Hello,

Our automation laboratory needs an indoor research quadcopter with a cylindrical carrier under it. It will bring small parts from one workplace to another inside a netted cell, as a test bed for our control software. We expect to need ten a year.

The carrier should take six parts at a time, each up to 25 mm across and 80 mm tall, together 0.15 kg. They must stay in place through jerks and landings of 3 g. Students will open and close the carrier by hand, without tools. With the full load we need 0.13 hours in the air, just under eight minutes.

The aircraft must pass the 800 mm opening in the net at any heading, and stand on a shelf with 300 mm of headroom. The net is rated for a take-off mass of 2 kg. Full thrust should be at least 1.5 times the loaded weight, so that the controller can recover from a disturbance. The floor is flat, the air is dry and at room temperature, and nobody is in the cell while the rotors turn.

Please use what we already have:
- Battery packs: three-cell lithium polymer, 11.1 V, 3.3 Ah, 25C, 136 x 45 x 24 mm, 286 g, with an XT60 plug. They are changed between flights without tools.
- Computer: Raspberry Pi Zero 2 W, 65 x 30 mm, with holes at 58 x 23 mm.
- Positioning tag: 28 x 18 x 4 mm, 3.3 V. It needs a clear view upwards.

A pilot outside the net must see which way the nose points, and must be able to stop the rotors from there. Once they stand, one pull by hand should isolate the drives. Crashes will happen, so a student must be able to change a broken arm with its motor without soldering.

Kind regards,
The flight laboratory

---

**What the brief fixes**

At the 2 kg limit the aircraft weighs 19.6 N. Thrust of 1.5 times that is 29.4 N, or 7.4 N a rotor; I design for 8 N. A 3 g landing at 2 kg gives 59 N. The load at 3 g pulls 0.15 × 9.81 × 3 = 4.4 N on the carrier. The pack holds 11.1 × 3.3 = 36.6 Wh.

**1. Rotors that pass the net**

Ten-inch propellers (254 mm) on a 450 mm motor diagonal sweep 704 mm and leave 64 mm between neighbouring tips.
- Twelve-inch propellers (305 mm) with the same tip gap need a 522 mm diagonal. They sweep 827 mm and miss the opening.
- Eight-inch propellers (203 mm) fit easily, but hover power rises roughly as one over diameter. An estimated 240 W becomes 300 W, and 85% of the pack then lasts 6.2 minutes.

Guards would add mass and protect nobody in an empty cell, so there are none.

**2. The carrier is also the landing base**

The can hangs on the centre line, so loading it hardly shifts the balance. The aircraft stands on it. Legs under the motors would give a wider stance, but each arm would then take 59 / 4 = 14.7 N on landing, nearly twice its flight load. The price is a base only 150 mm across. Each arm also has a looped foot, which ends 134 mm above the floor and takes no part in landing.

**3. A pack that slides out above the can**

The pack lies centred between can and bottom plate. On top it would take the tag's place and raise the centre of mass. Between the plates it would add at least 24 mm to their spacing.

It slides in from the nose to a stop, and a hook-and-loop strap closes on its open end. The cradle's 2.4 mm floor and 2 mm pad lift it 0.4 mm over the lid's rim. There is 2.6 mm between pack and plate, and the sockets' pins come through beside the pack.

**4. Two plates that are also circuit boards**

The arms are bolted between two FR4 plates 48 mm apart. That height holds the flight controller with its plugs (26.1 mm), the computer on its spacers (11.4 mm) and 10.5 mm for leads. One rotor at 8 N loads the plates with 8 × 160 / 48 = 27 N in their plane.

The 2 mm bottom plate carries the battery inlet, fuses, current shunts and two 5 V converters. A separate power board would need its own space and wiring. The 1.6 mm top plate carries lamp, computer and tag.

**5. Arms stiff enough when printed**

Ten aircraft need 40 arms a year, too few for a mould. They are powder-printed in PA12. The two rails alone, about 4 x 10 mm each, would let 8 N lift the motor about 7 mm. A carbon strip of 8 x 1 mm on edge in each rail brings that to 8 × 147³ / (3 × 10.7 million) = 0.8 mm, counting the strips alone and the root as rigid.

One front arm is red, the other black, and both rear arms are white. With the red lamp they show the heading.

**6. Drives**

Each propeller sits directly on an outrunner motor; a gearbox would only add parts.

| Per rotor | Needed | Available |
|---|---|---|
| Loaded hover, about 5,000 rpm | 0.07 N m | 0.12 N m lasting |
| 8 N thrust, about 7,200 rpm | 0.14 N m | 0.20 N m for seconds |
| Motor current at 8 N | 0.14 / 0.0103 = 13.6 A | 20 A peak, 30 A controller |

Propeller torques are estimates for a thrust rig to confirm. Full thrust is for recovery, not for steady flight.

Two 684 bearings carry the 4 mm shaft. Thrust passes through a clip and washer into the lower bearing, and a wave spring preloads both. Fourteen magnets run 0.27 mm outside the stator. Nut threads are right-hand on the anticlockwise rotors and left-hand on the clockwise ones, so drag tightens them.

**7. A can that closes like a jar**

A screw thread needs several turns and has no definite end. Side latches stick out and can be left open. A three-lug bayonet closes in 26 degrees against a stop, and a catch holds it. The lugs overlap by 1.5 mm. On landing, cup and collar meet rim to rim, so the cup's lugs are not loaded.

Seven 30 mm nests in a foam liner keep the parts apart. They are 40 mm deep, half the height of the tallest part. In nests 10 mm deep such a part, 25 mm wide, would tip over the edge at 12.5 / (40 − 10) = 0.4 g sideways.

With nothing above them, a downward jerk above 1 g could lift the parts out. A soft foam pad under the lid, 20 mm thick, therefore presses 2 mm onto parts 80 mm tall. For shorter ones the box is to hold foam rod, 28 mm wide, which isn't in the model yet: a plug of it on top makes up the 80 mm. Liner and pad are of light foam, 30 kg/m³, and weigh 11 g together.

**8. Power, signals and stopping**

- Path: 12 AWG leads, XT60, 60 A fuse, plate, a 25 A fuse and XT30 for each arm, 16 AWG to the speed controller.
- The four motors draw 48 A lasting and 80 A for seconds. The pack gives 25 × 3.3 = 82 A.
- Flight controller and computer have separate 5 V converters, so a short at the computer leaves the flight controller running.
- Speed controllers lie on the arm roots, partly in the propeller wash.
- The transmitter's kill switch stops the rotors. The XT60 stands on an ear of the bottom plate, where a thumb reaches it.

**Making**

- Arms: powder-printed PA12, tumbled, painted.
- Plates and electronic boards: FR4, etched and routed.
- Motor bases, bells, adapters and nuts: aluminium, turned, then milled or drilled.
- Shafts: stainless 420, turned, hardened, ground. Flux rings: turned steel.
- Mount, lid, collar, cup and tray: filament-printed PETG, shaped to print without support.
- Foam pads of frame and cradle, and heat spreaders: laser-cut.
- Bought: stators, magnets, bearings, propellers, spars, connectors, radios; the can's liner and lid pad, cut to size; later also foam rod for the plugs.

**Assembly and service**

1. Build the rotors, then the motors, and screw them to the arms.
2. Program the speed controllers, then sleeve them.
3. Solder the bottom plate's own sockets while it is bare.
4. Screw the mount below it; fit flight controller and radios above.
5. Bolt on the arms, tie down the speed controllers, plug in.
6. Plug in the top plate on its service loops, then screw it down.
7. Fit lid and collar, pack, cup and propellers. The battery plug comes last.

To change an arm, pull the battery plug, take off cup and top plate and unplug the speed controller. Two leg screws are reached through holes in the lid. The service and signal leads' ties, where fitted, are cut first, and the serial bridge is peeled off the black arm.

**Check against the brief**

- Load room: met. Nests are 30 mm wide, with 78 mm from cup floor to the lid's pad, which yields 2 mm to the tallest parts.
- Load held at 3 g: met by calculation for parts 80 mm tall; the can's catch is to be tested. Shorter parts: not shown. The foam of their plugs must be chosen, and its give worked out, before release.
  - Sideways: the nest's edge lies level with the middle of an 80 mm part, which therefore can't tip over it.
  - Upwards: each part pushes with 4.4 / 6 = 0.7 N. Pressed in by 40%, or 8 mm, the pad gives 4 kPa, which on a 25 mm part is 0.004 × 491 = 2.0 N. The part rises less than 8 − 2 = 6 mm. A heavier or thinner one could at worst crush the pad flat, and its foot would still be 40 − 18 = 22 mm deep in the nest.
  - Lugs: the pad pushes hardest on six 28 mm plugs, with at most 6 × 0.004 × 616 = 15 N. With 8 N from cup and load at 3 g, that puts at most 23 / 3 = 7.7 N on each. Over a root of 25 x 3.8 mm this is 0.08 MPa, far below the strength of PETG even between printed layers.
- Net opening: met, 704 of 800 mm. Shelf: met, 249 of 300 mm.
- Take-off mass: met. 1.40 + 0.15 = 1.55 kg; heavy copper, cables and solid prints could bring it to an estimated 1.75 kg.
- Thrust: 32 / 15.2 = 2.1 times the weight, or 1.9 at 1.75 kg; to be confirmed on the rig.
- Flight time: to be tested. 240 W × 0.13 h = 31 Wh, 85% of the pack. At 1.75 kg power rises by about a fifth and the target would be missed, so mass must be watched. If the first aircraft stays up for less than 0.13 hours with its full load, its printed parts must be made lighter; how much they can give is still to be worked out, and the model doesn't have lighter ones.
- Isolation: met, by the one XT60. Heading: met, by the arms' colours and the lamp.
- Tool-free can: not shown. The thumb force that frees the 0.8 mm catch is still to be worked out and tried; if it is too high, the catch must be made lower.
- Tool-free pack change: to be tested. The pack clears the printed lid's rim by only 0.4 mm, less what its foam pad gives. If it rubs, the rim must be lowered at the nose.
- Remote stop: to be tested with the hand transmitter, which is bought separately.
- Computer and tag: met. The tag lies on the top plate, with only its own lead above it.
- Arm change without soldering: met.

Weak spots:
- With the centre of mass near 155 mm, the standing aircraft tips at about 25 degrees, and the propellers then strike the floor. This stays open: how much sideways drift a landing can stand must be worked out before release, and if that is too little, the cup needs a wider base.
- The arms' lowest resonances, estimated at 40 and 60 Hz, lie below the hover speed of 83 Hz. Each run-up passes through them; this is to be tested. Should it upset the flight controller, the rotors need finer balancing.
- The lid's eight driver holes let dust into the can. Parts that can't bear it would call for caps, which the model lacks.

design.py (build123d, millimetres) builds the pieces and their assembly, and ends with product, the parts list, where each made piece names the folder of its shop programs. Its other words: bodies: what moves as one, the first standing still; joins: how the copies of a body hold; joints: a tree, each at 0 in the pose drawn; flexible: thin and springy; cables: drawn only; order: each copy with the way it comes from, and how far; show: about six seconds of the product at work; carries: the load of its use; yearly: how many are made in a year; spec: the ratings, loads, sizes and flows of such a product; drives: what moves each axis; tools: tool points with their payload; balances: it walks, flies, swims or balances; tolerances: datums, sizes and fits that matter, by piece. Part 1 of 3:

FILE: design.py
"""Indoor research quadcopter with a cylindrical carrier.

Plates, mount and electronics are drawn with x forward and y to the left; an arm is drawn along x
from the middle of the aircraft, with its top at z = 0; a motor is drawn with its seat at z = 0.
"""
from math import asin, atan, cos, degrees, hypot, pi, radians, sin, sqrt, tan

from build123d import *


# ---- Aircraft
HEADING = 225                       # the nose lies between the red and the black arm
MOTOR_R = 225
ARM_Z = 186
ARM_ANGLES = (315, 135, 45, 225)    # from the nose: rotors 1 to 4
SPINS = (1, 1, -1, -1)              # 1 is anticlockwise from above
BLADE_ANGLES = (10, 165, 60, 70)    # from the arm

# ---- Arm
HEAD_X, HEAD_W, HEAD_T = 32, 24, 8
POST_X0, POST_X1, POST_H = 58, 72, 48
ROOT_X, ROOT_W, ROOT_T = 78, 36, 11
NECK_X, NECK_W, NECK_T = 198, 23, 9
ARCH_W, ARCH_Z = 14, -16
PAD_D, PAD_T, PAD_WEB, PAD_RECESS = 40, 6, 3.5, 0.5
ROOT_RAIL, NECK_RAIL, RIB, TRUSS_X, TRUSS_PITCH, TRUSS_BAYS = 4.5, 3.4, 1.8, 80, 24, 5
SPAR, SPAR_AT, SPAR_ANGLE, SPAR_BOND = (135, 1, 8), (65, 15.8), 2.6, 0.1    # carbon strip in each rail, and its glue line
FOOT_H, FOOT_ROOT_XS, FOOT_SOLE_XS, FOOT_HEEL_R = 52, (204.5, 241), (206, 224), 7
STRUT, FOOT_BAR, FOOT_BAR_AT, FOOT_BAR_ANGLE, FOOT_CORNER, FOOT_EDGE = 3, 2.5, (219, -31), 20, 2, 0.8
FOOT_W, FOOT_ROOT_W, FOOT_FLARE_Z = 5, 11, -24                  # across the arm; the motor's screws and their key pass beside it
CLIP_ROOM_D, KEY_ROOM_D = 8, 6.2
WAY_X, WAY_L, WAY_W, NOTCH_W = 49, 19, 11, 15                   # cable way through the head, and its notch in the top plate
TOP_SCREWS = [(37, -8), (37, 8), (61, -12), (61, 12)]
LEG_SCREWS = [(65, -12), (65, 12)]
TIE_XS = (102, 185)

# ---- Plates
TOP_T, TOP_R, TOP_W, TOP_WAIST = 1.6, 66, 34, 50
PLATE_T, PLATE_R, PLATE_WAIST, TAB_X, TAB_ROOT, TAB_W = 2, 74, 60, 90, 70, 60
PLATE_Z = ARM_Z - POST_H - PLATE_T
TOP_SLOTS, TOP_SLOT = (20, 37), (22, 6)
TAB_SLOT_X, TAB_SLOT_YS, TAB_SLOT = 73, (-14, 0, 14), (22, 6)
FEED_X, FEED_Y = 11, 50                                         # the speed controllers' sockets, two on each flank
INLET_X, INLET_Y, INLET_TURN, EAR = 84, -28, 45, (12, 10)       # battery inlet, along the red arm, on an ear that leaves room for a thumb
XT60, XT60_PITCH, XT60_HOLE, XT60_MATED = (15.5, 8.1), 7.2, 4.5, 22.5
XT30, XT30_PITCH, XT30_HOLE, XT30_MATED = (10.2, 5.2), 5, 1.8, 14.5
SUPPLY_AT, COMPUTER_SUPPLY_AT = (4.2, -36), (-65, -26.5)        # 5 V sockets, with their pins beside the battery
LAMP_AT, LAMP_PITCH, LAMP_HOLE, LAMP_LEAD_AT = (17, 46), 2.54, 0.9, (-4, 46)

# ---- Screws
M25_HOLE, M3_HOLE = 2.7, 3.4
M25_INSERT_D, M25_INSERT_L, M3_INSERT_D, M3_INSERT_L = 3.5, 4, 4, 6

# ---- Motor
MOTOR_SCREWS = [(8, 45), (9.5, 135), (8, 225), (9.5, 315)]      # radius, angle: the 16 x 19 mm M3 motor mount
BASE_D, BASE_H, PILOT_D, PILOT_H, BASE_FLOOR, BASE_BORE = 38, 8, 35, 0.8, 4.5, 35.6
TUBE_D, TUBE_BORE, COLLAR_D = 10.95, 7.8, 12.4
VENT_R, VENT_W, VENT_ANGLE, LEAD_NOTCH = 13.2, 6, 44, 8
BEARING_D, BEARING_W, RING_D, SEAT_D = 9, 4, 5.6, 8.99          # 684 ZZ, and its seat, near N7
BALL_D, BALL_CIRCLE_D, RACE_D = 1.6, 6.4, 1.66                  # its balls, and the section of their groove
STATOR_D, STATOR_BORE, STATOR_Z, STATOR_H, TEETH, COIL_END = 32, 11, 9.5, 7, 12, 3
TOOTH_R, TOOTH_L, TOOTH_W, YOKE_R, COIL_RS, COIL_WS = 11.25, 8.5, 3.2, 7.5, (8, 14.5), (4.1, 7)
FLUX_D, FLUX_BORE, FLUX_Z, FLUX_H, BAND_Z = 39, 36, 8.5, 13, 12.5
POLES, MAGNET_T, MAGNET_H, MAGNET_W, BOND = 14, 1.7, 9, 5.5, 0.03
COMB_H, COMB_GAP = 2, MAGNET_W + 0.15                                                # teeth that space the magnets
BELL_EDGE_Z, BELL_EDGE_R, BELL_TOP, BELL_TOP_D = 27.5, 3, 30.5, 20
BELL_FLOOR, BELL_BORE, SPIGOT_D, HUB_BORE = 25, 34, 36.08, 3.98
WINDOWS, WINDOW_R, WINDOW_W, WINDOW_Z = 6, 14.5, 8, 24.5
SHAFT_D, SHAFT_Z0, SHAFT_Z1, GROOVE_D, GROOVE_W, SHIM_T, CLIP_T = 4, -2.5, 33, 3.2, 0.65, 0.5, 0.6
JOURNAL_D = SHAFT_D - 0.01                                      # 4 f5: a sliding fit in the bearings, for the wave spring
SHOULDER_H, RELIEF_W, RELIEF_D, CENTRE_H, WAVE_D, WAVE_BORE, WAVE_H = 1, 0.5, 3.8, 1.3, 5.6, 4.5, 0.8
GROOVE_Z, SHOULDER_Z = -SHIM_T - CLIP_T, BELL_FLOOR - SHOULDER_H
TUBE_H = SHOULDER_Z - WAVE_H
ADAPTER_D, ADAPTER_H, ADAPTER_EDGE = 19, 6, 0.5
STUD_D, STUD_H, STUD_THREAD, STUD_TIP = 6, 16, 12, 0.8          # M6 propeller shaft
ADAPTER_R, ADAPTER_SCREWS, ADAPTER_SEAT, ADAPTER_POCKET = 5.9, 3, 2, 5
SOCKET_D, SOCKET_H, SOCKET_POINT = 4.03, 3, 1.2
NUT_H, NUT_D, NUT_COLLAR_D, NUT_COLLAR_H, NUT_TIP_R, NUT_ARC_R = 20, 12, 14, 1.5, 2, 24
NUT_THREAD, NUT_DRILL, NUT_POINT, TOMMY_D, TOMMY_Z = 10.5, 14, 1.5, 2.5, 12.3
MARK_W, MARK_DEPTH, NUT_MARK_Z, ADAPTER_MARK_Z = 0.8, 0.25, 3.5, 1.2
LEAD_IN = 0.3

# ---- Propeller, 10 x 4.5 inch
PROP_PITCH, HUB_D, HUB_H = 114.3, 14, 7
BLADE = [(5, 9, 4.5), (14, 13, 3.6), (28, 21, 2.8), (45, 26, 2.4), (65, 28, 2.1), (85, 25, 1.8),
         (105, 20, 1.4), (119, 13, 1.1), (126.5, 5, 0.7)]       # radius, chord, thickness

# ---- Speed controller, on top of the arm's root
ESC_X, ESC_L, ESC_W, ESC_T, SLEEVE_T, SLEEVE_ROOM, SLEEVE_LEAN = 96, 48, 24, 1.6, 0.3, 6.1, 1.2
SPREADER, SPREADER_T, SPREADER_CORNER, THERMAL_PAD_T = (44, 22), 1, 1.5, 0.5
ESC_Z = SLEEVE_T + SPREADER_T + THERMAL_PAD_T
ESC_PAD_X, ESC_FEED_Y, ESC_PHASE_Y, ESC_SIGNAL_PITCH = 21, 8, 7.6, 2.2
WAY_LANE = 2.8                                                              # of its supply leads in the arm's head
BULLET_D, BULLET_L, BULLET_X = 4.6, 22, 183

# ---- Flight controller
FC_W, FC_T, FC_SCREW, FC_PAD, FC_PAD_T, TRAY_T, TRAY_H = 54, 1.6, 23, 12, 3, 1.6, 5.6
FC_Z = PLATE_Z + PLATE_T + FC_PAD_T + TRAY_H
PIN_PITCH, PIN_HOLE, SOCKET_BASE, PLUG_H = 2.54, 1.19, 3.2, 12.7    # KK 254 signal plugs
FC_SOCKETS = {"motor 1": (3, 14.3, -23, 180), "motor 2": (3, -14.7, 23, 0), "motor 3": (3, 14.3, 23, 0),
              "motor 4": (3, -14.7, -23, 180), "lamp": (3, 5.5, 23, 0), "receiver": (3, 23, -8, 270),
              "telemetry": (4, -4.6, 23, 0), "computer": (4, -23, 11, 90), "supply": (4, 4.2, -23, 180)}  # pins, x, y, turn
CORE_D, CORE_PITCH = 1.2, 1.35                                  # signal ribbons

# ---- Bought electronics
BATTERY = (136, 45, 24)
STRAP_W, STRAP_T, STRAP_Z, STRAP_LAP = 12, 1.2, 6, 36
TAPE, TAPE_T, FOAM_CORNER = (26, 10), 1, 2
RADIO, RADIO_AT, AERIAL_Z, AERIAL_L, AERIAL_DROP = (42, 11, 26), (-57, 19.5), 20, 29, 54
ALARM, ALARM_AT, ALARM_PLUG, ALARM_PINS_Z, XH_PITCH = (34, 10, 24), (54, -7), (7.5, 5, 12), 18.5, 2.5
BUZZER_D, DISPLAY, DIGIT = 11, (22, 13), (5, 9)                 # of the alarm
RECEIVER, RECEIVER_AT, WHISKER_L = (28, 9, 15), (76, -23.5), 24
TAG = (28, 18, 4)
COMPUTER, COMPUTER_HOLES, SPACER_H = (65, 30, 1.4), (58, 23), 10
HEADER, HEADER_Y, HEADER_COLUMNS = (51, 5, 2.5), 11.5, 20       # the Raspberry Pi's 40-pin header
SUPPLY_PINS, SERIAL_PINS, TAG_PINS = (4, 6), (10, 8, 9), (9, 1, 3, 5)   # 5 V, ground; RXD, TXD, ground; ground, 3.3 V, SDA, SCL
TAG_LEAD_Y = 6                                                  # in the top plate's rear slot
BALANCE_PLUG, BALANCE_AT = (20, 10, 10), (-104, -50, 126)

# ---- What lies in the leads: width, thickness, length; the place of the first end, and the lean from upright
SERVICE_PLUG, SERVICE_PLUG_AT, SERVICE_PLUG_LEAN = (14, 6, 12), (-107, -21, 171), -46
COUPLING, COUPLING_AT, COUPLING_LEAN = (17, 10, 34), (37, -56, 139), 8
SERVICE_HANK, SERVICE_HANK_AT, SERVICE_HANK_LEAN = (12, 8, 24), (100, 20.3, -15.5), -95     # along the black arm, against its lower edge
BRIDGE, BRIDGE_AT, BRIDGE_LEAN, BRIDGE_BACK = (10, 7, 30), (4, -16), -76, 2.3               # along the flank of that arm's leg
SIGNAL_HANK, SIGNAL_HANK_AT = (20, 10, 22), (77, -4, -41.5)                                 # along the red arm, upright against its leg
HANK_FORM = [(0, 0.5), (0.1, 0.78), (0.3, 0.97), (0.5, 1), (0.7, 0.96), (0.9, 0.72), (1, 0.4)]      # share of the length, and of the girth
BRIDGE_FORM = [(0, 0.5), (0.08, 0.8), (0.22, 1), (0.45, 0.9), (0.7, 0.68), (0.88, 0.55), (1, 0.45)]
COUPLING_FORM = [(0, 0.4), (0.08, 0.8), (0.22, 1), (0.45, 0.9), (0.65, 0.68), (0.85, 0.48), (1, 0.3)]
TAPE_PITCH, TAPE_LAP, TAPE_ANGLE = 5, 0.3, 12
WRAP_GRIP = 2                                                   # sleeve and tape close over so much of each lead
TIE_W, TIE_T, TIE_HEAD = 2.5, 1, (4.5, 4.5, 3.5)

# ---- Carrier
CAN_R, SEAM_Z, LID_Z, LID_H = 75, 73, 100, 9
PANELS, PANEL_R, PANEL_RIB = 20, 74.2, 1.6
CUP_BORE_R, CUP_FLOOR, NECK_R, NECK_WALL, NECK_H = 73, 2, 70.4, 1.6, 7
CONE_W, CONE_H = 2.4, 4                                                      # the neck's lead-in
COLLAR_R, COLLAR_BORE_R = 74.3, 72.5
LUGS, LUG_ANGLE, LUG_LAND, PLAY, LUG_GAP, CATCH, TWIST = 3, 20, 2, 0.3, 0.4, 0.8, 26      # bayonet
RAMP_ANGLE, CATCH_LUG, THUMB_ANGLE, THUMB_D, THUMB_Z, ARROW_Z = 30, 240, 252, 10, 63, 50
LID_T, LID_RIM, LID_RIB, LID_BOSS_H, LID_SCREW_R, DRIVER_HOLE = 2, 2, 1.8, 5, 68, 6
LINER_D, LINER_T, NEST_D, NEST_R = 112, 40, 30, 36                           # as deep as the middle of the tallest part
LID_PAD_D, LID_PAD_T = 102, 20                                               # over all nests, and inside the lid's screws
MOUNT_R, MOUNT_POST_D = 55, 10
MOUNT_Z = LID_Z + LID_BOSS_H
MOUNT_H = PLATE_Z - MOUNT_Z
CRADLE_L, CRADLE_T, CHEEK_T, CHEEK_H, BATTERY_PLAY = 100, 2.4, 2, 21, 1
STOP_W, STOP_T = 24, 3                                                       # behind the battery
BATTERY_PAD, BATTERY_PAD_T = (96, 40), 2
BATTERY_Z = MOUNT_Z + CRADLE_T + BATTERY_PAD_T

UP = (Align.CENTER, Align.CENTER, Align.MIN)
DOWN = (Align.CENTER, Align.CENTER, Align.MAX)


def turned(x, y, angle):
    a = radians(angle)
    return x * cos(a) - y * sin(a), x * sin(a) + y * cos(a)


def on_arms(points):
    """Points given along an arm, for all four arms."""
    return [turned(x, y, a) for a in ARM_ANGLES for x, y in points]


def row(count, pitch, x=0, y=0, angle=0):
    return [(x + dx, y + dy) for dx, dy in (turned((i - (count - 1) / 2) * pitch, 0, angle) for i in range(count))]


def corners(length, width):
    return [(sx * length / 2, sy * width / 2) for sx in (1, -1) for sy in (1, -1)]


def arm_section(x):
    """Width and depth of the beam."""
    t = (x - ROOT_X) / (NECK_X - ROOT_X)
    return ROOT_W + t * (NECK_W - ROOT_W), ROOT_T + t * (NECK_T - ROOT_T)


MOTOR_HOLES = [turned(r, 0, a) for r, a in MOTOR_SCREWS]
ADAPTER_HOLES = [turned(ADAPTER_R, 0, 30 + i * 360 / ADAPTER_SCREWS) for i in range(ADAPTER_SCREWS)]
POSTS = on_arms([(MOUNT_R, 0)])
LID_SCREWS = on_arms([(LID_SCREW_R, 0)])
NESTS = [(0, 0), *(turned(NEST_R, 0, 60 * i) for i in range(6))]
FC_HOLES = corners(2 * FC_SCREW, 2 * FC_SCREW)
SPARS = [Pos(SPAR_AT[0], side * SPAR_AT[1]) * Rot(0, 0, -side * SPAR_ANGLE) for side in (1, -1)]
INLET_AT = turned(INLET_X, INLET_Y, INLET_TURN)
FEEDS = [(FEED_X, -FEED_Y, 270), (-FEED_X, FEED_Y, 90), (FEED_X, FEED_Y, 270), (-FEED_X, -FEED_Y, 90)]     # x, y, turn: rotors 1 to 4


# ======================================================================== Frame
def truss_windows():
    """Triangles between the spine, the diagonals and the rails, which thicken toward the root."""
    def rail(x):
        width = ROOT_RAIL + (NECK_RAIL - ROOT_RAIL) * (x - ROOT_X) / (NECK_X - ROOT_X)
        return x, arm_section(x)[0] / 2 - width + RIB / 2
    nodes = [rail(x) if i % 2 == 0 else (x, 0) for i in range(2 * TRUSS_BAYS + 1) for x in [TRUSS_X + i * TRUSS_PITCH / 2]]
    nodes = [(TRUSS_X, 0), *nodes]
    with BuildSketch() as windows:
        for triangle in zip(nodes, nodes[1:], nodes[2:]):
            with BuildSketch():
                Polygon(*triangle, align=None)
                window = offset(amount=-RIB / 2, kind=Kind.INTERSECTION)
                fillet(window.vertices(), 0.7)
        mirror(about=Plane.XZ)
    return windows.sketch


def make_foot():
    """A thin tapering loop with a slanting cross bar, which flares into the motor pad."""
    sole = [(x, -FOOT_H) for x in FOOT_SOLE_XS]
    root = [(x + (x - low) * PAD_T / (FOOT_H - PAD_T), 0) for x, low in zip(FOOT_ROOT_XS, FOOT_SOLE_XS)]
    with BuildPart() as foot:
        with BuildSketch(Plane.XZ) as side:
            Polygon(*sole, *reversed(root), align=None)
            fillet(side.vertices().group_by(Axis.Y)[0], FOOT_HEEL_R)
            with BuildSketch(mode=Mode.SUBTRACT) as windows:
                offset(side.sketch_local, amount=-STRUT, kind=Kind.INTERSECTION)
                with Locations(FOOT_BAR_AT):
                    Rectangle(PAD_D, FOOT_BAR, rotation=FOOT_BAR_ANGLE, mode=Mode.SUBTRACT)
                fillet(windows.vertices().sort_by_distance((*FOOT_BAR_AT, 0))[:4], FOOT_CORNER)
        extrude(amount=FOOT_ROOT_W, both=True)
        with BuildSketch(Plane.YZ):
            with BuildLine():
                Polyline((FOOT_ROOT_W / 2, -PAD_T + 1), (0, -PAD_T + 1), (0, -FOOT_H - 1), (FOOT_W / 2, -FOOT_H - 1), (FOOT_W / 2, FOOT_FLARE_Z))
                TangentArc((FOOT_W / 2, FOOT_FLARE_Z), (FOOT_ROOT_W / 2, -PAD_T + 1), tangent=(0, 1))
            make_face()
            mirror(about=Plane.YZ)
        extrude(amount=MOTOR_R + PAD_D, mode=Mode.INTERSECT)
        flanks = [face for face in foot.faces() if abs(face.normal_at().Y) > 0.9]
        fillet([edge for face in flanks for edge in face.edges() if edge.bounding_box().size.Z > 0.01 or edge.center().Z < FOOT_FLARE_Z - 1], FOOT_EDGE)
    return foot.part


def make_arm():
    # Full thrust lifts the motor 0.9 mm; the arm rings at 40 and 60 Hz and then above 150, clear of the rotor's 83 to 135 Hz.
    with BuildPart() as arm:
        with BuildSketch() as plan:
            half = [(HEAD_X, HEAD_W / 2), (POST_X0, ROOT_W / 2 - 1), (TOP_R, ROOT_W / 2), (ROOT_X, ROOT_W / 2),
                    (NECK_X, NECK_W / 2), (MOTOR_R - 10, PAD_D / 2 - 3)]
            Polygon(*[(x, -y) for x, y in half], *reversed(half), align=None)
            fillet(plan.vertices().group_by(Axis.X)[0], 4)
            fillet(plan.vertices().filter_by_position(Axis.X, NECK_X - 1, NECK_X + 1), 25)
            with Locations((MOTOR_R, 0)):
                Circle(PAD_D / 2)
        extrude(amount=-POST_H)
        with BuildSketch(Plane.XZ) as side:
            end = MOTOR_R + PAD_D
            Polygon((0, 0), (0, -HEAD_T), (POST_X0, -HEAD_T), (POST_X0, -POST_H), (POST_X1, -POST_H), (POST_X1, -ROOT_T),
                    (NECK_X, -NECK_T), (NECK_X + 4, -NECK_T), (NECK_X + 12, -PAD_T), (end, -PAD_T), (end, 0), align=None)
            fillet(side.vertices().sort_by_distance((POST_X1, -ROOT_T, 0))[0], 16)
            fillet(side.vertices().sort_by_distance((POST_X0, -HEAD_T, 0))[0], 7)
        extrude(amount=PAD_D, both=True, mode=Mode.INTERSECT)
        add(make_foot())
        extrude(truss_windows(), amount=-POST_H, dir=(0, 0, 1), mode=Mode.SUBTRACT)
        # Arch between the two legs of the root
        with BuildSketch(Plane.YZ.offset(POST_X0 - 5)), Locations((0, ARCH_Z - POST_H / 2)):
            SlotOverall(POST_H, ARCH_W, rotation=90)
        extrude(amount=POST_X1 - POST_X0 + 15, mode=Mode.SUBTRACT)
        with BuildSketch(), Locations((WAY_X, 0)):
            SlotOverall(WAY_L, WAY_W)
        extrude(amount=-POST_H, mode=Mode.SUBTRACT)
        # Slots for the spars, open to the top
        with BuildSketch(), Locations(*SPARS), Locations((SPAR[0] / 2, 0)):
            Rectangle(SPAR[0] + 1, SPAR[1] + 2 * SPAR_BOND)
        extrude(amount=-SPAR[2], mode=Mode.SUBTRACT)
        # Holes for the brass inserts
        with Locations(*TOP_SCREWS):
            Hole(M25_INSERT_D / 2, M25_INSERT_L + 2)
        with Locations(*[Location((x, y, -POST_H), (180, 0, 0)) for x, y in LEG_SCREWS]):
            Cylinder(M25_INSERT_D / 2, M25_INSERT_L + 2, align=DOWN, mode=Mode.SUBTRACT)
        # Motor seat: pilot recess, room for the shaft's clip, vents, and screws with sunk heads
        with Locations((MOTOR_R, 0)):
            Hole(PILOT_D / 2 + 0.25, PAD_RECESS)
            Hole(CLIP_ROOM_D / 2, PAD_T)
            with Locations((0, VENT_R), (0, -VENT_R)):
                Hole(VENT_W / 2 - 0.5, PAD_T)
            with Locations(*MOTOR_HOLES):
                Hole(M3_HOLE / 2, PAD_T)
                with Locations((0, 0, -PAD_RECESS - PAD_WEB)):
                    Cylinder(KEY_ROOM_D / 2, PAD_T - PAD_RECESS - PAD_WEB, align=DOWN, mode=Mode.SUBTRACT)
    return arm.part


def make_spar():
    """Pultruded carbon strip, set on edge in epoxy."""
    with BuildPart() as spar:
        Box(*SPAR, align=(Align.MIN, Align.CENTER, Align.MAX))
    return spar.part


def top_plate_outline():
    with BuildSketch() as plate:
        with BuildLine():
            for a in (45, 135, 225, 315):
                corner = turned(TOP_R, TOP_W / 2, a)
                Line(turned(TOP_R, -TOP_W / 2, a), corner)
                ThreePointArc(corner, turned(TOP_WAIST, 0, a + 45), turned(TOP_R, -TOP_W / 2, a + 90))
        make_face()
        # The cable ways are open to the edge, so that the plate lifts off past the speed controllers' leads
        with PolarLocations(TOP_R, 4, 45):
            SlotOverall(2 * (TOP_R - WAY_X) + WAY_L, NOTCH_W, mode=Mode.SUBTRACT)
        fillet([v for v in plate.vertices() if hypot(v.X, v.Y) > TOP_R], 2)
        for r in TOP_SLOTS:
            with PolarLocations(r, 4):
                SlotOverall(*TOP_SLOT, rotation=90, mode=Mode.SUBTRACT)
    return plate.sketch


def make_top_plate():
    """Circuit board that ties the arms together and carries the lamp."""
    with BuildPart() as plate:
        extrude(top_plate_outline(), amount=TOP_T, dir=(0, 0, 1))
        with Locations(*on_arms(TOP_SCREWS), *corners(*COMPUTER_HOLES)):
            Hole(M25_HOLE / 2)
        with Locations(*row(2, LAMP_PITCH, *LAMP_AT), *row(2, LAMP_PITCH, *LAMP_LEAD_AT)):
            Hole(LAMP_HOLE / 2)
    return plate.part


def bottom_plate_outline():
    with BuildSketch() as plate:
        with BuildLine():
            fore, side = turned(PLATE_R, -ROOT_W / 2 - 1, 45), turned(PLATE_R, ROOT_W / 2 + 1, 45)
            ear_x, ear_y = INLET_X + EAR[0], INLET_Y - EAR[1]
            Polyline((TAB_X, -TAB_W / 2), (TAB_X, TAB_X + ear_y * sqrt(2)), turned(ear_x, ear_y, INLET_TURN),
                     turned(ear_x, -ROOT_W / 2 - 1, INLET_TURN), fore, side)
            ThreePointArc(side, (0, PLATE_WAIST), (-side[0], side[1]))
            Polyline((-side[0], side[1]), (-fore[0], fore[1]), (-TAB_ROOT, TAB_W / 2), (-TAB_X, TAB_W / 2), (-TAB_X, -TAB_W / 2),
                     (-TAB_ROOT, -TAB_W / 2), (-fore[0], -fore[1]), (-side[0], -side[1]))
            ThreePointArc((-side[0], -side[1]), (0, -PLATE_WAIST), (side[0], -side[1]))
            Polyline((side[0], -side[1]), (fore[0], -fore[1]), (TAB_ROOT, -TAB_W / 2), (TAB_X, -TAB_W / 2))
        make_face()
        fillet(plate.vertices(), 4)
        with Locations(*[(s * TAB_SLOT_X, y) for s in (1, -1) for y in TAB_SLOT_YS]):
            SlotOverall(*TAB_SLOT, mode=Mode.SUBTRACT)
    return plate.sketch


def make_bottom_plate():
    """Circuit board with the power module on it, which feeds the four speed controllers."""
    with BuildPart() as plate:
        extrude(bottom_plate_outline(), amount=PLATE_T, dir=(0, 0, 1))
        for points, d in ((on_arms(LEG_SCREWS), M25_HOLE), (POSTS, M3_HOLE), *[(row(2, XT30_PITCH, *feed), XT30_HOLE) for feed in FEEDS],
                          (row(2, XT60_PITCH, *INLET_AT, INLET_TURN), XT60_HOLE),
                          (row(4, PIN_PITCH, *SUPPLY_AT) + row(3, PIN_PITCH, *COMPUTER_SUPPLY_AT), PIN_HOLE)):
            with Locations(*points):
                Hole(d / 2)
    return plate.part


# ======================================================================== Motor
def make_motor_base():
    r, seat, bore, tube, c = BASE_D / 2, SEAT_D / 2, TUBE_BORE / 2, TUBE_D / 2, LEAD_IN
    with BuildPart() as base:
        with BuildSketch(Plane.XZ):
            Polygon((seat + c, 0), (PILOT_D / 2, 0), (PILOT_D / 2, PILOT_H), (r, PILOT_H + r - PILOT_D / 2), (r, BASE_H),
                    (COLLAR_D / 2, BASE_H), (COLLAR_D / 2, STATOR_Z), (tube, STATOR_Z), (tube, TUBE_H - c), (tube - c, TUBE_H),
                    (seat + c, TUBE_H), (seat, TUBE_H - c), (seat, TUBE_H - BEARING_W), (bore, TUBE_H - BEARING_W),
                    (bore, BEARING_W), (seat, BEARING_W), (seat, c), align=None)
        revolve(axis=Axis.Z)
        # Well for the coil ends, and the notch for the leads
        with BuildSketch(Plane.XY.offset(BASE_FLOOR)):
            Circle(BASE_BORE / 2)
            with Locations((-r, 0)):
                Rectangle(LEAD_NOTCH, LEAD_NOTCH)
            Circle(COLLAR_D / 2, mode=Mode.SUBTRACT)
        extrude(amount=BASE_H, mode=Mode.SUBTRACT)
        with BuildSketch(), PolarLocations(0, 4):
            with BuildLine(mode=Mode.PRIVATE) as middle:
                CenterArc((0, 0), VENT_R, -VENT_ANGLE / 2, VENT_ANGLE)
            SlotArc(middle.edge(), VENT_W)
        extrude(amount=BASE_FLOOR, mode=Mode.SUBTRACT)
        with Locations(*MOTOR_HOLES):
            Cylinder(1.5, BASE_FLOOR, align=UP, mode=Mode.SUBTRACT)
    return base.part


def make_bell():
    r, spigot, rim_z, mouth_z, c = FLUX_D / 2, SPIGOT_D / 2, FLUX_Z + FLUX_H, FLUX_Z + MAGNET_H - COMB_H, LEAD_IN
    with BuildPart() as bell:
        with BuildSketch(Plane.XZ) as section:
            Polygon((HUB_BORE / 2 + c, BELL_FLOOR), (BELL_BORE / 2, BELL_FLOOR), (BELL_BORE / 2, mouth_z), (spigot - c, mouth_z),
                    (spigot, mouth_z + c), (spigot, rim_z), (r, rim_z), (r, BELL_EDGE_Z), (BELL_TOP_D / 2, BELL_TOP),
                    (HUB_BORE / 2 + c, BELL_TOP), (HUB_BORE / 2, BELL_TOP - c), (HUB_BORE / 2, BELL_FLOOR + c), align=None)
            fillet(section.vertices().sort_by_distance((r, BELL_EDGE_Z, 0))[0], BELL_EDGE_R)
        revolve(axis=Axis.Z)
        # A notch for each magnet: its flanks set the pitch, its floor the height
        with BuildSketch(Plane.XY.offset(mouth_z)), PolarLocations(BELL_BORE / 2, POLES):
            Rectangle(3, COMB_GAP)
        extrude(amount=COMB_H, mode=Mode.SUBTRACT)
        # Cooling windows between six spokes
        with BuildSketch(Plane.XY.offset(WINDOW_Z)), PolarLocations(WINDOW_R + WINDOW_W, WINDOWS):
            SlotCenterToCenter(2 * WINDOW_W, WINDOW_W)
        extrude(amount=BELL_TOP - WINDOW_Z, mode=Mode.SUBTRACT)
        with Locations(*ADAPTER_HOLES):
            Hole(1.25)
    return bell.part


def make_flux_ring():
    with BuildPart() as ring:
        with BuildSketch(Plane.XY.offset(FLUX_Z)):
            Circle(FLUX_D / 2)
            Circle(FLUX_BORE / 2, mode=Mode.SUBTRACT)
        extrude(amount=FLUX_H)
        chamfer(ring.edges().filter_by(GeomType.CIRCLE).group_by(Axis.Z)[-1].sort_by(SortBy.RADIUS)[0], LEAD_IN)
        with BuildSketch(Plane.XZ), Locations((FLUX_D / 2, BAND_Z)):      # the turned line above the lower edge
            Rectangle(2 * MARK_DEPTH, MARK_W)
        revolve(axis=Axis.Z, mode=Mode.SUBTRACT)
    return ring.part


def make_shaft():
    """Pressed into the bell up to its shoulder, whose other face is the seat of the wave spring."""
    with BuildPart() as shaft:
        with Locations((0, 0, SHAFT_Z0)):
            Cylinder(JOURNAL_D / 2, SHOULDER_Z - SHAFT_Z0, align=UP)
        with Locations((0, 0, SHOULDER_Z)):
            Cylinder(SHAFT_D / 2, SHAFT_Z1 - SHOULDER_Z, align=UP)
        rims = shaft.edges().filter_by(GeomType.CIRCLE).sort_by(Axis.Z)
        chamfer([rims[0], rims[-1]], LEAD_IN)
        with Locations((0, 0, SHOULDER_Z)):
            Cylinder(RING_D / 2, SHOULDER_H, align=UP)
        with Locations((0, 0, SHAFT_Z0)):      # centre hole, for turning and grinding
            Cone(CENTRE_H * tan(radians(30)), 0, CENTRE_H, align=UP, mode=Mode.SUBTRACT)
        # The groove for the DIN 6799 clip, and the grinding reliefs
        for z, width, d in ((GROOVE_Z, GROOVE_W, GROOVE_D), (SHOULDER_Z - RELIEF_W, RELIEF_W, RELIEF_D), (BELL_FLOOR, RELIEF_W, RELIEF_D)):
            with BuildSketch(Plane.XY.offset(z)):
                Circle(SHAFT_D)
                Circle(d / 2, mode=Mode.SUBTRACT)
            extrude(amount=width, mode=Mode.SUBTRACT)
    return shaft.part


def make_adapter(left=False):
    """Bolts to the bell, centres on the shaft's end and carries the propeller on an M6 stud."""
    r, stud, top = ADAPTER_D / 2, STUD_D / 2, ADAPTER_H + STUD_H
    with BuildPart() as adapter:
        with BuildSketch(Plane.XZ):
            Polygon((SOCKET_D / 2, 0), (r, 0), (r, ADAPTER_H - ADAPTER_EDGE), (r - ADAPTER_EDGE, ADAPTER_H), (stud, ADAPTER_H),
                    (stud, top - STUD_TIP), (stud - STUD_TIP, top), (0, top), (0, SOCKET_H + 0.5 + SOCKET_POINT), (SOCKET_D / 2, SOCKET_H + 0.5), align=None)
            if left:        # a groove marks the left-hand thread
                with Locations((r, ADAPTER_MARK_Z)):
                    Rectangle(2 * MARK_DEPTH, MARK_W, mode=Mode.SUBTRACT)
        revolve(axis=Axis.Z)
        with Locations(*[(x, y, ADAPTER_H) for x, y in ADAPTER_HOLES]):
            CounterBoreHole(M25_HOLE / 2, ADAPTER_POCKET / 2, ADAPTER_H - ADAPTER_SEAT)
    return adapter.part


def nut_tip():
    """Radius and height at which the nut's flank runs into its round tip."""
    lean = (NUT_ARC_R - NUT_D / 2) / (NUT_ARC_R - NUT_TIP_R)
    return NUT_TIP_R * lean, NUT_H - NUT_TIP_R + NUT_TIP_R * sqrt(1 - lean ** 2)


NUT_FLANK_Z = NUT_H - NUT_TIP_R - sqrt((NUT_ARC_R - NUT_TIP_R) ** 2 - (NUT_ARC_R - NUT_D / 2) ** 2)


def make_propeller_nut(left=False):
    r, collar = NUT_D / 2, NUT_COLLAR_D / 2
    with BuildPart() as nut:
        with BuildSketch(Plane.XZ):
            with BuildLine():
                Polyline((0, NUT_H), (0, NUT_DRILL + NUT_POINT), (2.5, NUT_DRILL), (2.5, NUT_THREAD), (STUD_D / 2, NUT_THREAD), (STUD_D / 2, 0),
                         (collar, 0), (collar, NUT_COLLAR_H), (r, NUT_COLLAR_H + collar - r), (r, NUT_FLANK_Z))
                RadiusArc((r, NUT_FLANK_Z), nut_tip(), -NUT_ARC_R)
                RadiusArc(nut_tip(), (0, NUT_H), -NUT_TIP_R)
            make_face()
            if left:        # a groove marks the left-hand thread
                with Locations((r, NUT_MARK_Z)):
                    Rectangle(2 * MARK_DEPTH, MARK_W, mode=Mode.SUBTRACT)
        revolve(axis=Axis.Z)
        with Locations(Plane.YZ * Pos(0, TOMMY_Z)):      # for a tommy bar
            Cylinder(TOMMY_D / 2, NUT_COLLAR_D, mode=Mode.SUBTRACT)
    return nut.part


def make_stator():
    with BuildPart() as stator:
        with BuildSketch(Plane.XY.offset(STATOR_Z)):
            Circle(STATOR_D / 2)
            Circle(STATOR_D / 2 - 1, mode=Mode.SUBTRACT)
            with PolarLocations(STATOR_D / 2, TEETH, 180 / TEETH):
                Rectangle(4, 2, mode=Mode.SUBTRACT)
            with PolarLocations(TOOTH_R, TEETH):
                Rectangle(TOOTH_L, TOOTH_W)
            Circle(YOKE_R)
            Circle(STATOR_BORE / 2, mode=Mode.SUBTRACT)
        extrude(amount=STATOR_H)
    return stator.part


def make_winding():
    """Twelve coils, and the ring of wires that joins them into three phases."""
    with BuildPart() as coil:
        for r, width, end in zip(COIL_RS, COIL_WS, (COIL_END - 1, COIL_END)):
            with BuildSketch(Plane.YZ.offset(r)), Locations((0, STATOR_Z + STATOR_H / 2)):
                RectangleRounded(width, STATOR_H + 2 * end, width / 2 - 0.4)
        loft()
        with Locations((TOOTH_R, 0, STATOR_Z)):
            Box(TOOTH_L, TOOTH_W, STATOR_H, align=UP, mode=Mode.SUBTRACT)
    with BuildPart() as winding:
        with PolarLocations(0, TEETH):
            add(coil.part)
        with BuildSketch(Plane.XY.offset(STATOR_Z - COIL_END + 0.2)):
            Circle(13.5)
            Circle(12, mode=Mode.SUBTRACT)
        extrude(amount=1.5)
    return winding.part


def make_magnet():
    """An arc with parallel flanks; the north and the south kind differ only in their field."""
    with BuildPart() as magnet:
        with BuildSketch(Plane.XY.offset(FLUX_Z)):
            Circle(FLUX_BORE / 2 - BOND)
            Circle(FLUX_BORE / 2 - BOND - MAGNET_T, mode=Mode.SUBTRACT)
            Rectangle(FLUX_BORE, MAGNET_W, align=(Align.MIN, Align.CENTER), mode=Mode.INTERSECT)
        extrude(amount=MAGNET_H)
    return magnet.part


def make_ring(outside, bore, height, edge=0):
    """Bearing rings, shims and inserts."""
    with BuildPart() as ring:
        Cylinder(outside / 2, abs(height), align=UP if height > 0 else DOWN)
        if edge:
            chamfer(ring.edges().filter_by(GeomType.CIRCLE), edge)
        Hole(bore / 2)
    return ring.part


def make_outer_ring():
    with BuildPart() as ring:
        add(make_ring(BEARING_D, RING_D + 0.3, BEARING_W, 0.15))
        with Locations((0, 0, BEARING_W / 2)):
            Torus(BALL_CIRCLE_D / 2, BALL_D / 2)
    return ring.part


def make_inner_ring():
    """The balls run in its groove, which takes the preload and the thrust."""
    with BuildPart() as ring:
        add(make_ring(RING_D, SHAFT_D, BEARING_W))
        with Locations((0, 0, BEARING_W / 2)):
            Torus(BALL_CIRCLE_D / 2, RACE_D / 2, mode=Mode.SUBTRACT)
    return ring.part


def make_wave_spring():
    # It preloads the bearings with 4.7 N, and with 2 to 6 N over the tolerances of base, bearings, washer and shaft.
    return make_ring(WAVE_D, WAVE_BORE, WAVE_H)


def make_clip():
    with BuildPart() as clip:
        with BuildSketch():
            Circle(3.5)
            Circle(GROOVE_D / 2, mode=Mode.SUBTRACT)
            Rectangle(3.5, 2.1, align=(Align.MIN, Align.CENTER), mode=Mode.SUBTRACT)
        extrude(amount=CLIP_T)
    return clip.part


def make_propeller(spin):
    """Two cambered blades of even pitch; the leading edge is the higher one."""
    with BuildPart() as blade:
        for r, chord, thick in BLADE:
            angle = min(degrees(atan(PROP_PITCH / (2 * pi * r))), 10 + r)
            camber = 0.03 * chord

            def at(along, above):
                y, z = turned(along * chord, above, angle)
                return spin * y, z + HUB_H / 2
            with BuildSketch(Plane.YZ.offset(r)):
                with BuildLine():
                    Spline(at(-0.58, 0.2), at(-0.25, camber + 0.36 * thick), at(0.12, camber + 0.5 * thick), at(0.36, 0.33 * thick),
                           at(0.42, 0), at(0.36, -0.25 * thick), at(0.12, camber - 0.5 * thick), at(-0.25, camber - 0.36 * thick), at(-0.58, -0.2))
                    Line(at(-0.58, -0.2), at(-0.58, 0.2))
                make_face()
        loft()
    with BuildPart() as propeller:
        Cylinder(HUB_D / 2, HUB_H, align=UP)
        with PolarLocations(0, 2):
            add(blade.part)
        Hole(STUD_D / 2 + 0.05)
    return propeller.part


# ======================================================================== Electronics
def speed_controller_outline():
    with BuildSketch() as board:
        RectangleRounded(ESC_L, ESC_W, 1)
    return board.sketch


def make_speed_controller():
    with BuildPart() as board:
        extrude(speed_controller_outline(), amount=ESC_T)
    return board.part


def make_spreader(thickness=SPREADER_T):
    """Aluminium under the speed controller, and the insulating thermal pad of the same outline."""
    with BuildPart() as spreader:
        with BuildSketch():
            RectangleRounded(*SPREADER, SPREADER_CORNER)
        extrude(amount=thickness)
    return spreader.part


def sleeve_section(wall, x, neck=0):
    """Tight round the board's edges and over its parts; drawn in by neck beyond the board's ends."""
    low, high = ESC_W / 2 + wall - neck, ESC_W / 2 + wall - neck - SLEEVE_LEAN
    half = [(low, SLEEVE_T - wall), (low, ESC_Z + ESC_T), (high, SLEEVE_T + SLEEVE_ROOM + wall)]
    with BuildSketch(Plane.YZ.offset(x)) as section:
        Polygon(*half, *[(-y, z) for y, z in reversed(half)], align=None)
        fillet(section.vertices().group_by(Axis.Y)[-1], 0.8 + wall)
    return section.sketch


def make_sleeve():
    """Heat-shrink tube, as it lies after shrinking."""
    end = ESC_L / 2 - 0.8
    with BuildPart() as sleeve:
        for wall, mode in ((SLEEVE_T, Mode.ADD), (0, Mode.SUBTRACT)):
            loft([sleeve_section(wall, x, neck) for x, neck in ((-end - 2.5, 1), (-end, 0), (end, 0), (end + 2.5, 1))], ruled=True, mode=mode)
    return sleeve.part


def make_bullet_plug():
    with BuildPart() as plug:
        Cylinder(BULLET_D / 2, BULLET_L, rotation=(0, 90, 0))
        chamfer(plug.edges().filter_by(GeomType.CIRCLE), 1)
    return plug.part


def make_cable_tie(x, width, height, corner, hank=False):
    """Drawn tight round the arm at x and round what lies on it, and round the service lead's hank if that lies beside it."""
    arm_w, arm_t = arm_section(x - TIE_W / 2)
    (deep, thick, length), (_, y, z) = SERVICE_HANK, SERVICE_HANK_AT
    z += length / 2 * cos(radians(SERVICE_HANK_LEAN))
    with BuildPart() as tie:
        with BuildSketch(Plane.YZ):
            with BuildSketch(mode=Mode.PRIVATE) as inside:
                run, rise = (arm_w - width) / 2 + corner, height - corner       # from the arm's edge to the middle of the corner
                slope = atan(rise / run) + asin(corner / hypot(run, rise))
                reach, low = arm_w / 2 - height / tan(slope), z - deep / 2 - TAPE_LAP
                flank = [(y - thick / 4, low), (y + thick / 2, low), (y + thick / 2, z + deep / 3)] if hank else [(arm_w / 2, -arm_t)]
                Polygon((-arm_w / 2, -arm_t), *flank, (arm_w / 2, 0), (reach, height), (-reach, height), (-arm_w / 2, 0), align=None)
                fillet(inside.vertices().group_by(Axis.Y)[-1], corner)
                if hank:
                    fillet(inside.vertices().group_by(Axis.X)[-1], thick / 2)
            offset(inside.sketch, amount=TIE_T)
            add(inside.sketch, mode=Mode.SUBTRACT)
        extrude(amount=TIE_W / 2, both=True)
        with Locations((0, 3 - arm_w / 2, -arm_t - TIE_T) if hank else (0, arm_w / 2 - 3, -arm_t - TIE_T / 2)):
            Box(*TIE_HEAD, align=DOWN)
    return tie.part


def make_hank_tie():
    """Drawn tight round a leg of the red arm and the hank that lies against it."""
    (width, thick, _), (x, y, _) = SIGNAL_HANK, SIGNAL_HANK_AT
    with BuildPart() as tie:
        with BuildSketch():
            with BuildSketch(mode=Mode.PRIVATE) as inside:
                Polygon((POST_X0, -ARCH_W / 2), (POST_X0, 1 - ROOT_W / 2), (TOP_R, -ROOT_W / 2), (POST_X1, -ROOT_W / 2),
                        (x + thick / 2, y - width / 2), (x + thick / 2, y + width / 2), (x - thick / 4, y + width / 2), align=None)
                fillet(inside.vertices().group_by(Axis.X)[-1], thick / 2)
            offset(inside.sketch, amount=TIE_T)
            add(inside.sketch, mode=Mode.SUBTRACT)
        extrude(amount=TIE_W / 2, both=True, dir=(0, 0, 1))
        with Locations((TOP_R + 3, -ROOT_W / 2 - TIE_T / 2)):
            Box(*TIE_HEAD, rotation=(90, 0, 0), align=UP)
    return tie.part


def flight_controller_outline():
    with BuildSketch() as board:
        RectangleRounded(FC_W, FC_W, 4)
    return board.sketch


def make_flight_controller():
    with BuildPart() as board:
        extrude(flight_controller_outline(), amount=FC_T)
        with Locations(*FC_HOLES):
            Hole(M25_HOLE / 2)
        with Locations(*[p for pins, x, y, turn in FC_SOCKETS.values() for p in row(pins, PIN_PITCH, x, y, turn)]):
            Hole(PIN_HOLE / 2)
    return board.part


def make_controller_tray():
    with BuildPart() as tray:
        with BuildSketch():
            RectangleRounded(FC_W, FC_W, 4)
            RectangleRounded(FC_W - 2 * FC_PAD, FC_W - 2 * FC_PAD, 6, mode=Mode.SUBTRACT)
        extrude(amount=TRAY_T)
        with Locations(*FC_HOLES):
            Cylinder(3.7, TRAY_H, align=UP)
            Hole(M25_INSERT_D / 2)
    return tray.part


def make_foam(length, width, thickness):
    with BuildPart() as pad:
        with BuildSketch():
            RectangleRounded(length, width, FOAM_CORNER)
        extrude(amount=thickness)
    return pad.part


def make_damping_pad():
    return make_foam(FC_PAD, FC_PAD, FC_PAD_T)


def make_battery_pad():
    return make_foam(*BATTERY_PAD, BATTERY_PAD_T)


def make_tape():
    return make_foam(*TAPE, TAPE_T)


def make_socket(pins):
    """KK 254 header."""
    with BuildPart() as socket:
        Box(pins * PIN_PITCH, 5.8, SOCKET_BASE, align=UP)
        with Locations((0, -2.4)):
            Box((pins - 1) * PIN_PITCH, 1, 11.7, align=UP)
        with Locations(*[(x, y, -3.5) for x, y in row(pins, PIN_PITCH)]):
            Cylinder(0.4, 14.2, align=UP)
    return socket.part


def make_plug(pins):
    """KK 254 housing, keyed by two ribs."""
    with BuildPart() as plug:
        with BuildSketch():
            Rectangle(pins * PIN_PITCH + 0.5, 5.8)
            with Locations((0, -2.4)):
                Rectangle((pins - 1) * PIN_PITCH + 0.2, 1, mode=Mode.SUBTRACT)
        extrude(amount=PLUG_H)
        with Locations(*row(pins, PIN_PITCH)):
            Cylinder(0.4, 9, align=UP, mode=Mode.SUBTRACT)
    return plug.part


def xt_section(size, wall=0):
    """XT60 and XT30: two bevels on the minus side key the plug."""
    with BuildSketch() as section:
        Rectangle(size[0] - 2 * wall, size[1] - 2 * wall)
        chamfer(section.vertices().group_by(Axis.X)[-1], 0.3 * size[1] - 0.6 * wall)
    return section.sketch


def make_battery_socket():
    with BuildPart() as socket:
        extrude(xt_section(XT60), amount=15.5)
        extrude(Pos(0, 0, 7.5) * xt_section(XT60, 1), amount=8, mode=Mode.SUBTRACT)
        with Locations(*row(2, XT60_PITCH)):
            Cylinder(1.75, 14.5, align=UP)
            Cylinder(XT60_HOLE / 2 - 0.1, 3, align=DOWN)
    return socket.part


def make_battery_plug():
    with BuildPart() as plug:
        extrude(Pos(0, 0, 7.5) * xt_section(XT60, 1), amount=8)
        extrude(Pos(0, 0, XT60_MATED) * xt_section(XT60), amount=-7)
        with Locations(*row(2, XT60_PITCH)):
            Cylinder(1.75, 15, align=UP, mode=Mode.SUBTRACT)
    return plug.part


def make_feed_socket():
    """XT30, female, so that the live side is shrouded."""
    with BuildPart() as socket:
        extrude(xt_section(XT30), amount=5)
        extrude(xt_section(XT30, 0.6), amount=10.5)
        with Locations(*row(2, XT30_PITCH)):
            Cylinder(XT30_HOLE / 2 - 0.1, 3, align=DOWN)
            with Locations((0, 0, 5)):
                Cylinder(1, 5.5, align=UP, mode=Mode.SUBTRACT)
    return socket.part


def make_feed_plug():
    with BuildPart() as plug:
        extrude(Pos(0, 0, XT30_MATED) * xt_section(XT30), amount=5 - XT30_MATED)
        extrude(xt_section(XT30, 0.6), amount=10.5, mode=Mode.SUBTRACT)
        with Locations(*[(x, y, 5.5) for x, y in row(2, XT30_PITCH)]):
            Cylinder(1, 5, align=UP)
    return plug.part


def make_case(size, edge):
    with BuildPart() as case:
        Box(*size, align=UP)
        fillet(case.edges(), edge)
    return case.part


def make_strap():
    """Runs level round cheeks, stop and battery, and closes on the battery's nose, in the open."""
    nose, flank, cheek = BATTERY[0] / 2, BATTERY[1] / 2, BATTERY[1] / 2 + BATTERY_PLAY + CHEEK_T
    with BuildPart() as strap:
        with BuildSketch(Plane.XY.offset(STRAP_Z)):
            with BuildSketch(mode=Mode.PRIVATE) as inside:
                half = [(nose, flank), (CRADLE_L / 2, cheek), (-CRADLE_L / 2, cheek), (-nose, flank), (-nose - STOP_T, STOP_W / 2)]
                Polygon(*half, *[(x, -y) for x, y in reversed(half)], align=None)
                fillet([v for v in inside.vertices() if abs(abs(v.X) - nose) < 0.1], 3)
            offset(inside.sketch, amount=STRAP_T)
            with Locations((nose + 1.5 * STRAP_T, 0)):
                Rectangle(STRAP_T, STRAP_LAP)
            add(inside.sketch, mode=Mode.SUBTRACT)
        extrude(amount=STRAP_W)
    return strap.part


def make_wrap(size, form):
    """What a sleeve or tape is drawn tight over: it swells in the middle, and closes on the leads at both ends."""
    width, thick, length = size
    with BuildPart() as wrap:
        for along, girth in form:
            with BuildSketch(Plane.XY.offset(along * length)):
                RectangleRounded(girth * width, girth * thick, 0.48 * girth * thick)
        loft()
    return wrap.part


def make_hank(size):
    """The spare length of a lead, folded and wound with tape, whose turns overlap."""
    width, thick, length = size
    with BuildPart() as hank:
        add(make_wrap((width - 2 * TAPE_LAP, thick - 2 * TAPE_LAP, length), HANK_FORM))
        with BuildPart() as turns:
            for z, _ in row(3, 1.4 * TAPE_PITCH, length / 2):
                with Locations((0, 0, z)):
                    Box(2 * width, 2 * thick, 0.7 * TAPE_PITCH, rotation=(0, TAPE_ANGLE, 0))
            add(make_wrap(size, HANK_FORM), mode=Mode.INTERSECT)
    return hank.part


def make_bridge():
    """A small board in the service lead, under white shrink sleeve; its bare back is flat."""
    with BuildPart() as bridge:
        add(make_wrap(BRIDGE, BRIDGE_FORM))
        split(bisect_by=Plane.XZ.offset(BRIDGE_BACK), keep=Keep.BOTTOM)
    return bridge.part

def make_lamp_coupling():
    """A mated pair of two-pin plugs in a soft boot, with the ribs by which it is pulled and the tab of its latch."""
    width, thick, length = COUPLING
    with BuildPart() as coupling:
        add(make_wrap(COUPLING, COUPLING_FORM))
        with Locations(*[(0, 0, z) for z, _ in row(3, 3, length / 4)]):
            Box(width / 2, thick + 1, 1.2)
        with BuildSketch(Plane.YZ):
            Polygon((0, length / 2), (-thick / 2 - 0.5, length / 2), (-thick / 2 - 0.5, length * 3 / 4), (0, length * 2 / 3), align=None)
        extrude(amount=2, both=True)
    return coupling.part


def make_service_plug():
    """Shrouded XH housing with four pins and two keyways; the leads enter at z = 0."""
    width, thick, length = SERVICE_PLUG
    with BuildPart() as plug:
        Box(width, thick, length, align=UP)
        chamfer(plug.edges().filter_by(Axis.Y).group_by(Axis.Z)[0], 2)
        fillet(plug.edges().filter_by(Axis.Z), 0.8)
        with Locations((0, 0, length)):
            Box(width - 2, thick - 1.6, length / 2, align=DOWN, mode=Mode.SUBTRACT)
            with Locations(*row(2, 3 * XH_PITCH, y=-thick / 2)):
                Box(1.4, 2, length / 2 - 1, align=DOWN, mode=Mode.SUBTRACT)
        with Locations(*[(x, y, length / 2) for x, y in row(4, XH_PITCH)]):
            Cylinder(0.35, length / 2 - 1, align=UP)
    return plug.part


def make_receiver():
    """A board on edge in shrink sleeve, which is drawn in past both its ends, with a whip aerial."""
    length, thick, height = RECEIVER
    with BuildPart() as receiver:
        with BuildSketch(Plane.YZ.offset(5 - length / 2)), Locations((0, height / 2)):
            RectangleRounded(thick, height, thick / 3)
        extrude(amount=length - 10)
        for end in (1, -1):
            for back, across, high in ((5, 1, 1), (2, 0.8, 0.9), (0, 0.3, 0.65)):
                with BuildSketch(Plane.YZ.offset(end * (length / 2 - back))), Locations((0, height / 2)):
                    RectangleRounded(across * thick, high * height, across * thick / 3)
            loft()
        # The mound over the radio chip, and the bind button
        with BuildSketch(Plane.XZ.offset(-thick / 2)), Locations((2.5, height / 2)):
            RectangleRounded(9, 7, 2)
        extrude(amount=-0.8, taper=45)
        with Locations(Plane.XZ.offset(-thick / 2) * Pos(-6, height / 2)):
            Cylinder(1.5, 1, align=DOWN)
        with Locations(Plane.YZ.offset(length / 2 - 1) * Pos(0, height / 4)):
            Cylinder(0.6, WHISKER_L, align=UP)
    return receiver.part


def make_radio():
    """A case of two shells with bevelled corners and cooling slots, and the aerial's socket with its nut."""
    length, thick, height = RADIO
    with BuildPart() as radio:
        with BuildSketch(Plane.XZ):
            Rectangle(length, height, align=(Align.CENTER, Align.MIN))
            chamfer(vertices().group_by(Axis.Y)[0], 5)
            fillet(vertices().group_by(Axis.Y)[-1], 2)
        extrude(amount=thick / 2, both=True)
        fillet(radio.faces().filter_by(Axis.Y).edges(), 1.5)
        for side in (1, -1):
            with BuildSketch(Plane.XZ.offset(side * thick / 2)), Locations(*row(6, 4, y=height / 2)):
                SlotOverall(height / 2, 1.6, rotation=90)
            extrude(amount=0.8, both=True, mode=Mode.SUBTRACT)
        with BuildSketch(Plane.YZ.offset(-length / 2)), Locations((0, AERIAL_Z)):
            RegularPolygon(3.5, 6, major_radius=False)
        extrude(amount=-3)
    return radio.part


def make_aerial():
    """Short whip on a knuckle, pointing down and outward."""
    knuckle = Vector(-RADIO[0] / 2 - 7, 0, AERIAL_Z)
    way = Vector(*turned(cos(radians(AERIAL_DROP)), 0, 135), -sin(radians(AERIAL_DROP)))
    with BuildPart() as aerial:
        with Locations(Plane(knuckle, z_dir=(1, 0, 0))), Locations((0, 0, -3)):
            Cylinder(3, 7, align=UP)
        with Locations(Plane(knuckle, z_dir=way)):
            Cone(2.4, 1.7, AERIAL_L, align=UP)
    return aerial.part


def make_alarm():
    """An upright board with two buzzers, a display of three digits and the pins for the balance lead."""
    length, thick, height = ALARM
    with BuildPart() as alarm:
        face = Plane(origin=(0, 2 - thick / 2), x_dir=(-1, 0, 0), z_dir=(0, 1, 0))
        with BuildSketch(face), Locations((0, height / 2)):
            RectangleRounded(length, height, 2)
        extrude(amount=-2)
        with BuildSketch(face):
            with Locations(*row(2, height - BUZZER_D - 1, (length - BUZZER_D) / 2 - 0.5, height / 2, 90)):
                Circle(BUZZER_D / 2)
            with Locations(((DISPLAY[0] - length) / 2 + 0.1, DISPLAY[1] / 2)):
                RectangleRounded(DISPLAY[0] - 0.2, DISPLAY[1], 1)
        extrude(amount=thick - 2)
        with BuildSketch(face.offset(thick - 2)):
            with Locations(*row(2, height - BUZZER_D - 1, (length - BUZZER_D) / 2 - 0.5, height / 2, 90)):
                Circle(1.2)
            with Locations(*row(3, DIGIT[0] + 1.6, (DISPLAY[0] - length) / 2, DISPLAY[1] / 2)):
                Rectangle(*DIGIT)
        extrude(amount=-0.6, mode=Mode.SUBTRACT)
        with Locations((length / 2 - 2.5, -1, ALARM_PINS_Z)):
            Box(5, thick - 4, 4 * XH_PITCH)
        with Locations(Plane.YZ.offset(length / 2)), Locations(*row(4, XH_PITCH, 0, ALARM_PINS_Z, 90)):
            Cylinder(0.35, 6, align=UP)
    return alarm.part


def make_alarm_plug():
    """XH housing at the end of the balance lead."""
    with BuildPart() as plug:
        Box(*ALARM_PLUG, align=(Align.MIN, Align.CENTER, Align.CENTER))
        fillet(plug.edges().filter_by(Axis.X), 0.6)
        with Locations(Plane.YZ), Locations(*row(4, XH_PITCH, angle=90)):
            Cylinder(0.35, 6.5, align=UP, mode=Mode.SUBTRACT)
    return plug.part


def make_computer():
    length, width, thick = COMPUTER
    with BuildPart() as computer:
        with BuildSketch():
            RectangleRounded(length, width, 3.5)
            with Locations(*corners(*COMPUTER_HOLES)):
                Circle(M25_HOLE / 2, mode=Mode.SUBTRACT)
        extrude(amount=thick)
        for x, y, size in ((-5, 0, (15, 15, 1.2)), (12, 0, (12, 12, 1.6)), (-25, 0, (12, 11, 1.4)),       # processor, radio, card
                           (-18, -12, (11, 6, 3.2)), (9, -12.5, (7.5, 5, 2.6)), (21, -12.5, (7.5, 5, 2.6)), (0, HEADER_Y, HEADER)):
            with Locations((x, y, thick)):
                Box(*size, align=UP)
    return computer.part


def make_spacer():
    with BuildPart() as spacer:
        with BuildSketch():
            RegularPolygon(2.25, 6, major_radius=False)
            Circle(1.25, mode=Mode.SUBTRACT)
        extrude(amount=SPACER_H)
    return spacer.part


def make_lamp():
    with BuildPart() as lamp:
        Cylinder(2.5, 8.6, align=UP)
        fillet(lamp.edges().sort_by(Axis.Z)[-1], 2.4)
        Cylinder(2.9, 1, align=UP)
        with Locations(*row(2, LAMP_PITCH)):
            Box(0.5, 0.5, 4, align=DOWN)
    return lamp.part


# ======================================================================== Carrier
def make_mount():
    """Four posts round the cradle of the battery, which slides in from the nose up to its stop."""
    cheek_y, end, back = BATTERY[1] / 2 + BATTERY_PLAY, CRADLE_L / 2, -BATTERY[0] / 2 - STOP_T
    with BuildPart() as mount:
        with BuildSketch():
            Rectangle(CRADLE_L, 2 * (cheek_y + CHEEK_T))
            Rectangle(-back, STOP_W, align=(Align.MAX, Align.CENTER))
            for angle in (45, 135):
                SlotCenterToCenter(2 * MOUNT_R, MOUNT_POST_D + 2, rotation=angle)
            with Locations((34, 0), (-30, 0)):
                RectangleRounded(20, 28, 5, mode=Mode.SUBTRACT)
        extrude(amount=CRADLE_T)
        # Two cheeks with a lead-in, and the stop
        with BuildSketch():
            Polygon((-end, cheek_y), (end - 5, cheek_y), (end, cheek_y + CHEEK_T / 2), (end, cheek_y + CHEEK_T), (-end, cheek_y + CHEEK_T), align=None)
            mirror(about=Plane.XZ)
            with Locations((back + STOP_T / 2, 0)):
                Rectangle(STOP_T, STOP_W)
        extrude(amount=CHEEK_H, dir=(0, 0, 1))
        # Webs from the cheeks up to the posts, with the windows that keep the strap in place
        for angle in ARM_ANGLES:
            foot = (cheek_y + CHEEK_T / 2) * sqrt(2) + 0.5
            with BuildSketch(Plane.XZ.rotated((0, 0, angle))):
                Polygon((foot, 0), (MOUNT_R - 3, 0), (MOUNT_R - 3, MOUNT_H - 2), (foot, CHEEK_H - 0.2), align=None)
            extrude(amount=1.2, both=True)
        with Locations(*[(0, side * (cheek_y + CHEEK_T + 1.5), STRAP_Z - 0.6) for side in (1, -1)]):
            Box(CRADLE_L, 3, STRAP_W + 1.2, align=UP, mode=Mode.SUBTRACT)
        with Locations(*POSTS):
            Cylinder(MOUNT_POST_D / 2, MOUNT_H, align=UP)
            Cylinder(M3_INSERT_D / 2, M3_INSERT_L + 2, align=UP, mode=Mode.SUBTRACT)
            with Locations((0, 0, MOUNT_H)):
                Hole(M3_INSERT_D / 2, M3_INSERT_L + 2)
    return mount.part


def make_lid():
    with BuildPart() as lid:
        Cylinder(CAN_R, LID_H, align=UP)
        fillet(lid.edges().sort_by(Axis.Z)[-1], 1.2)
        chamfer(lid.edges().sort_by(Axis.Z)[0], 0.5)
        with Locations((0, 0, LID_T)):
            Cylinder(CAN_R - LID_RIM, LID_H, align=UP, mode=Mode.SUBTRACT)
        # Pads under the posts, ribs from one to the next, and two more from these ribs to the rim
        with BuildSketch(Plane.XY.offset(LID_T)):
            with PolarLocations((MOUNT_R + CAN_R) / 2, 4, 45):
                RectangleRounded(CAN_R - MOUNT_R + 14, MOUNT_POST_D + 2, 4)
            with PolarLocations(POSTS[0][0], 4):
                Rectangle(LID_RIB, 2 * POSTS[0][0])
            with PolarLocations((POSTS[0][0] + CAN_R) / 2, 2):
                Rectangle(CAN_R - POSTS[0][0], LID_RIB)
            Circle(CAN_R - 1, mode=Mode.INTERSECT)
        extrude(amount=LID_BOSS_H - LID_T)
        with Locations(*POSTS, *LID_SCREWS):
            Hole(M3_HOLE / 2)
        with Locations(*on_arms(LEG_SCREWS)):      # with the cup off, a straight driver reaches the arms' screws
            Hole(DRIVER_HOLE / 2)
    return lid.part
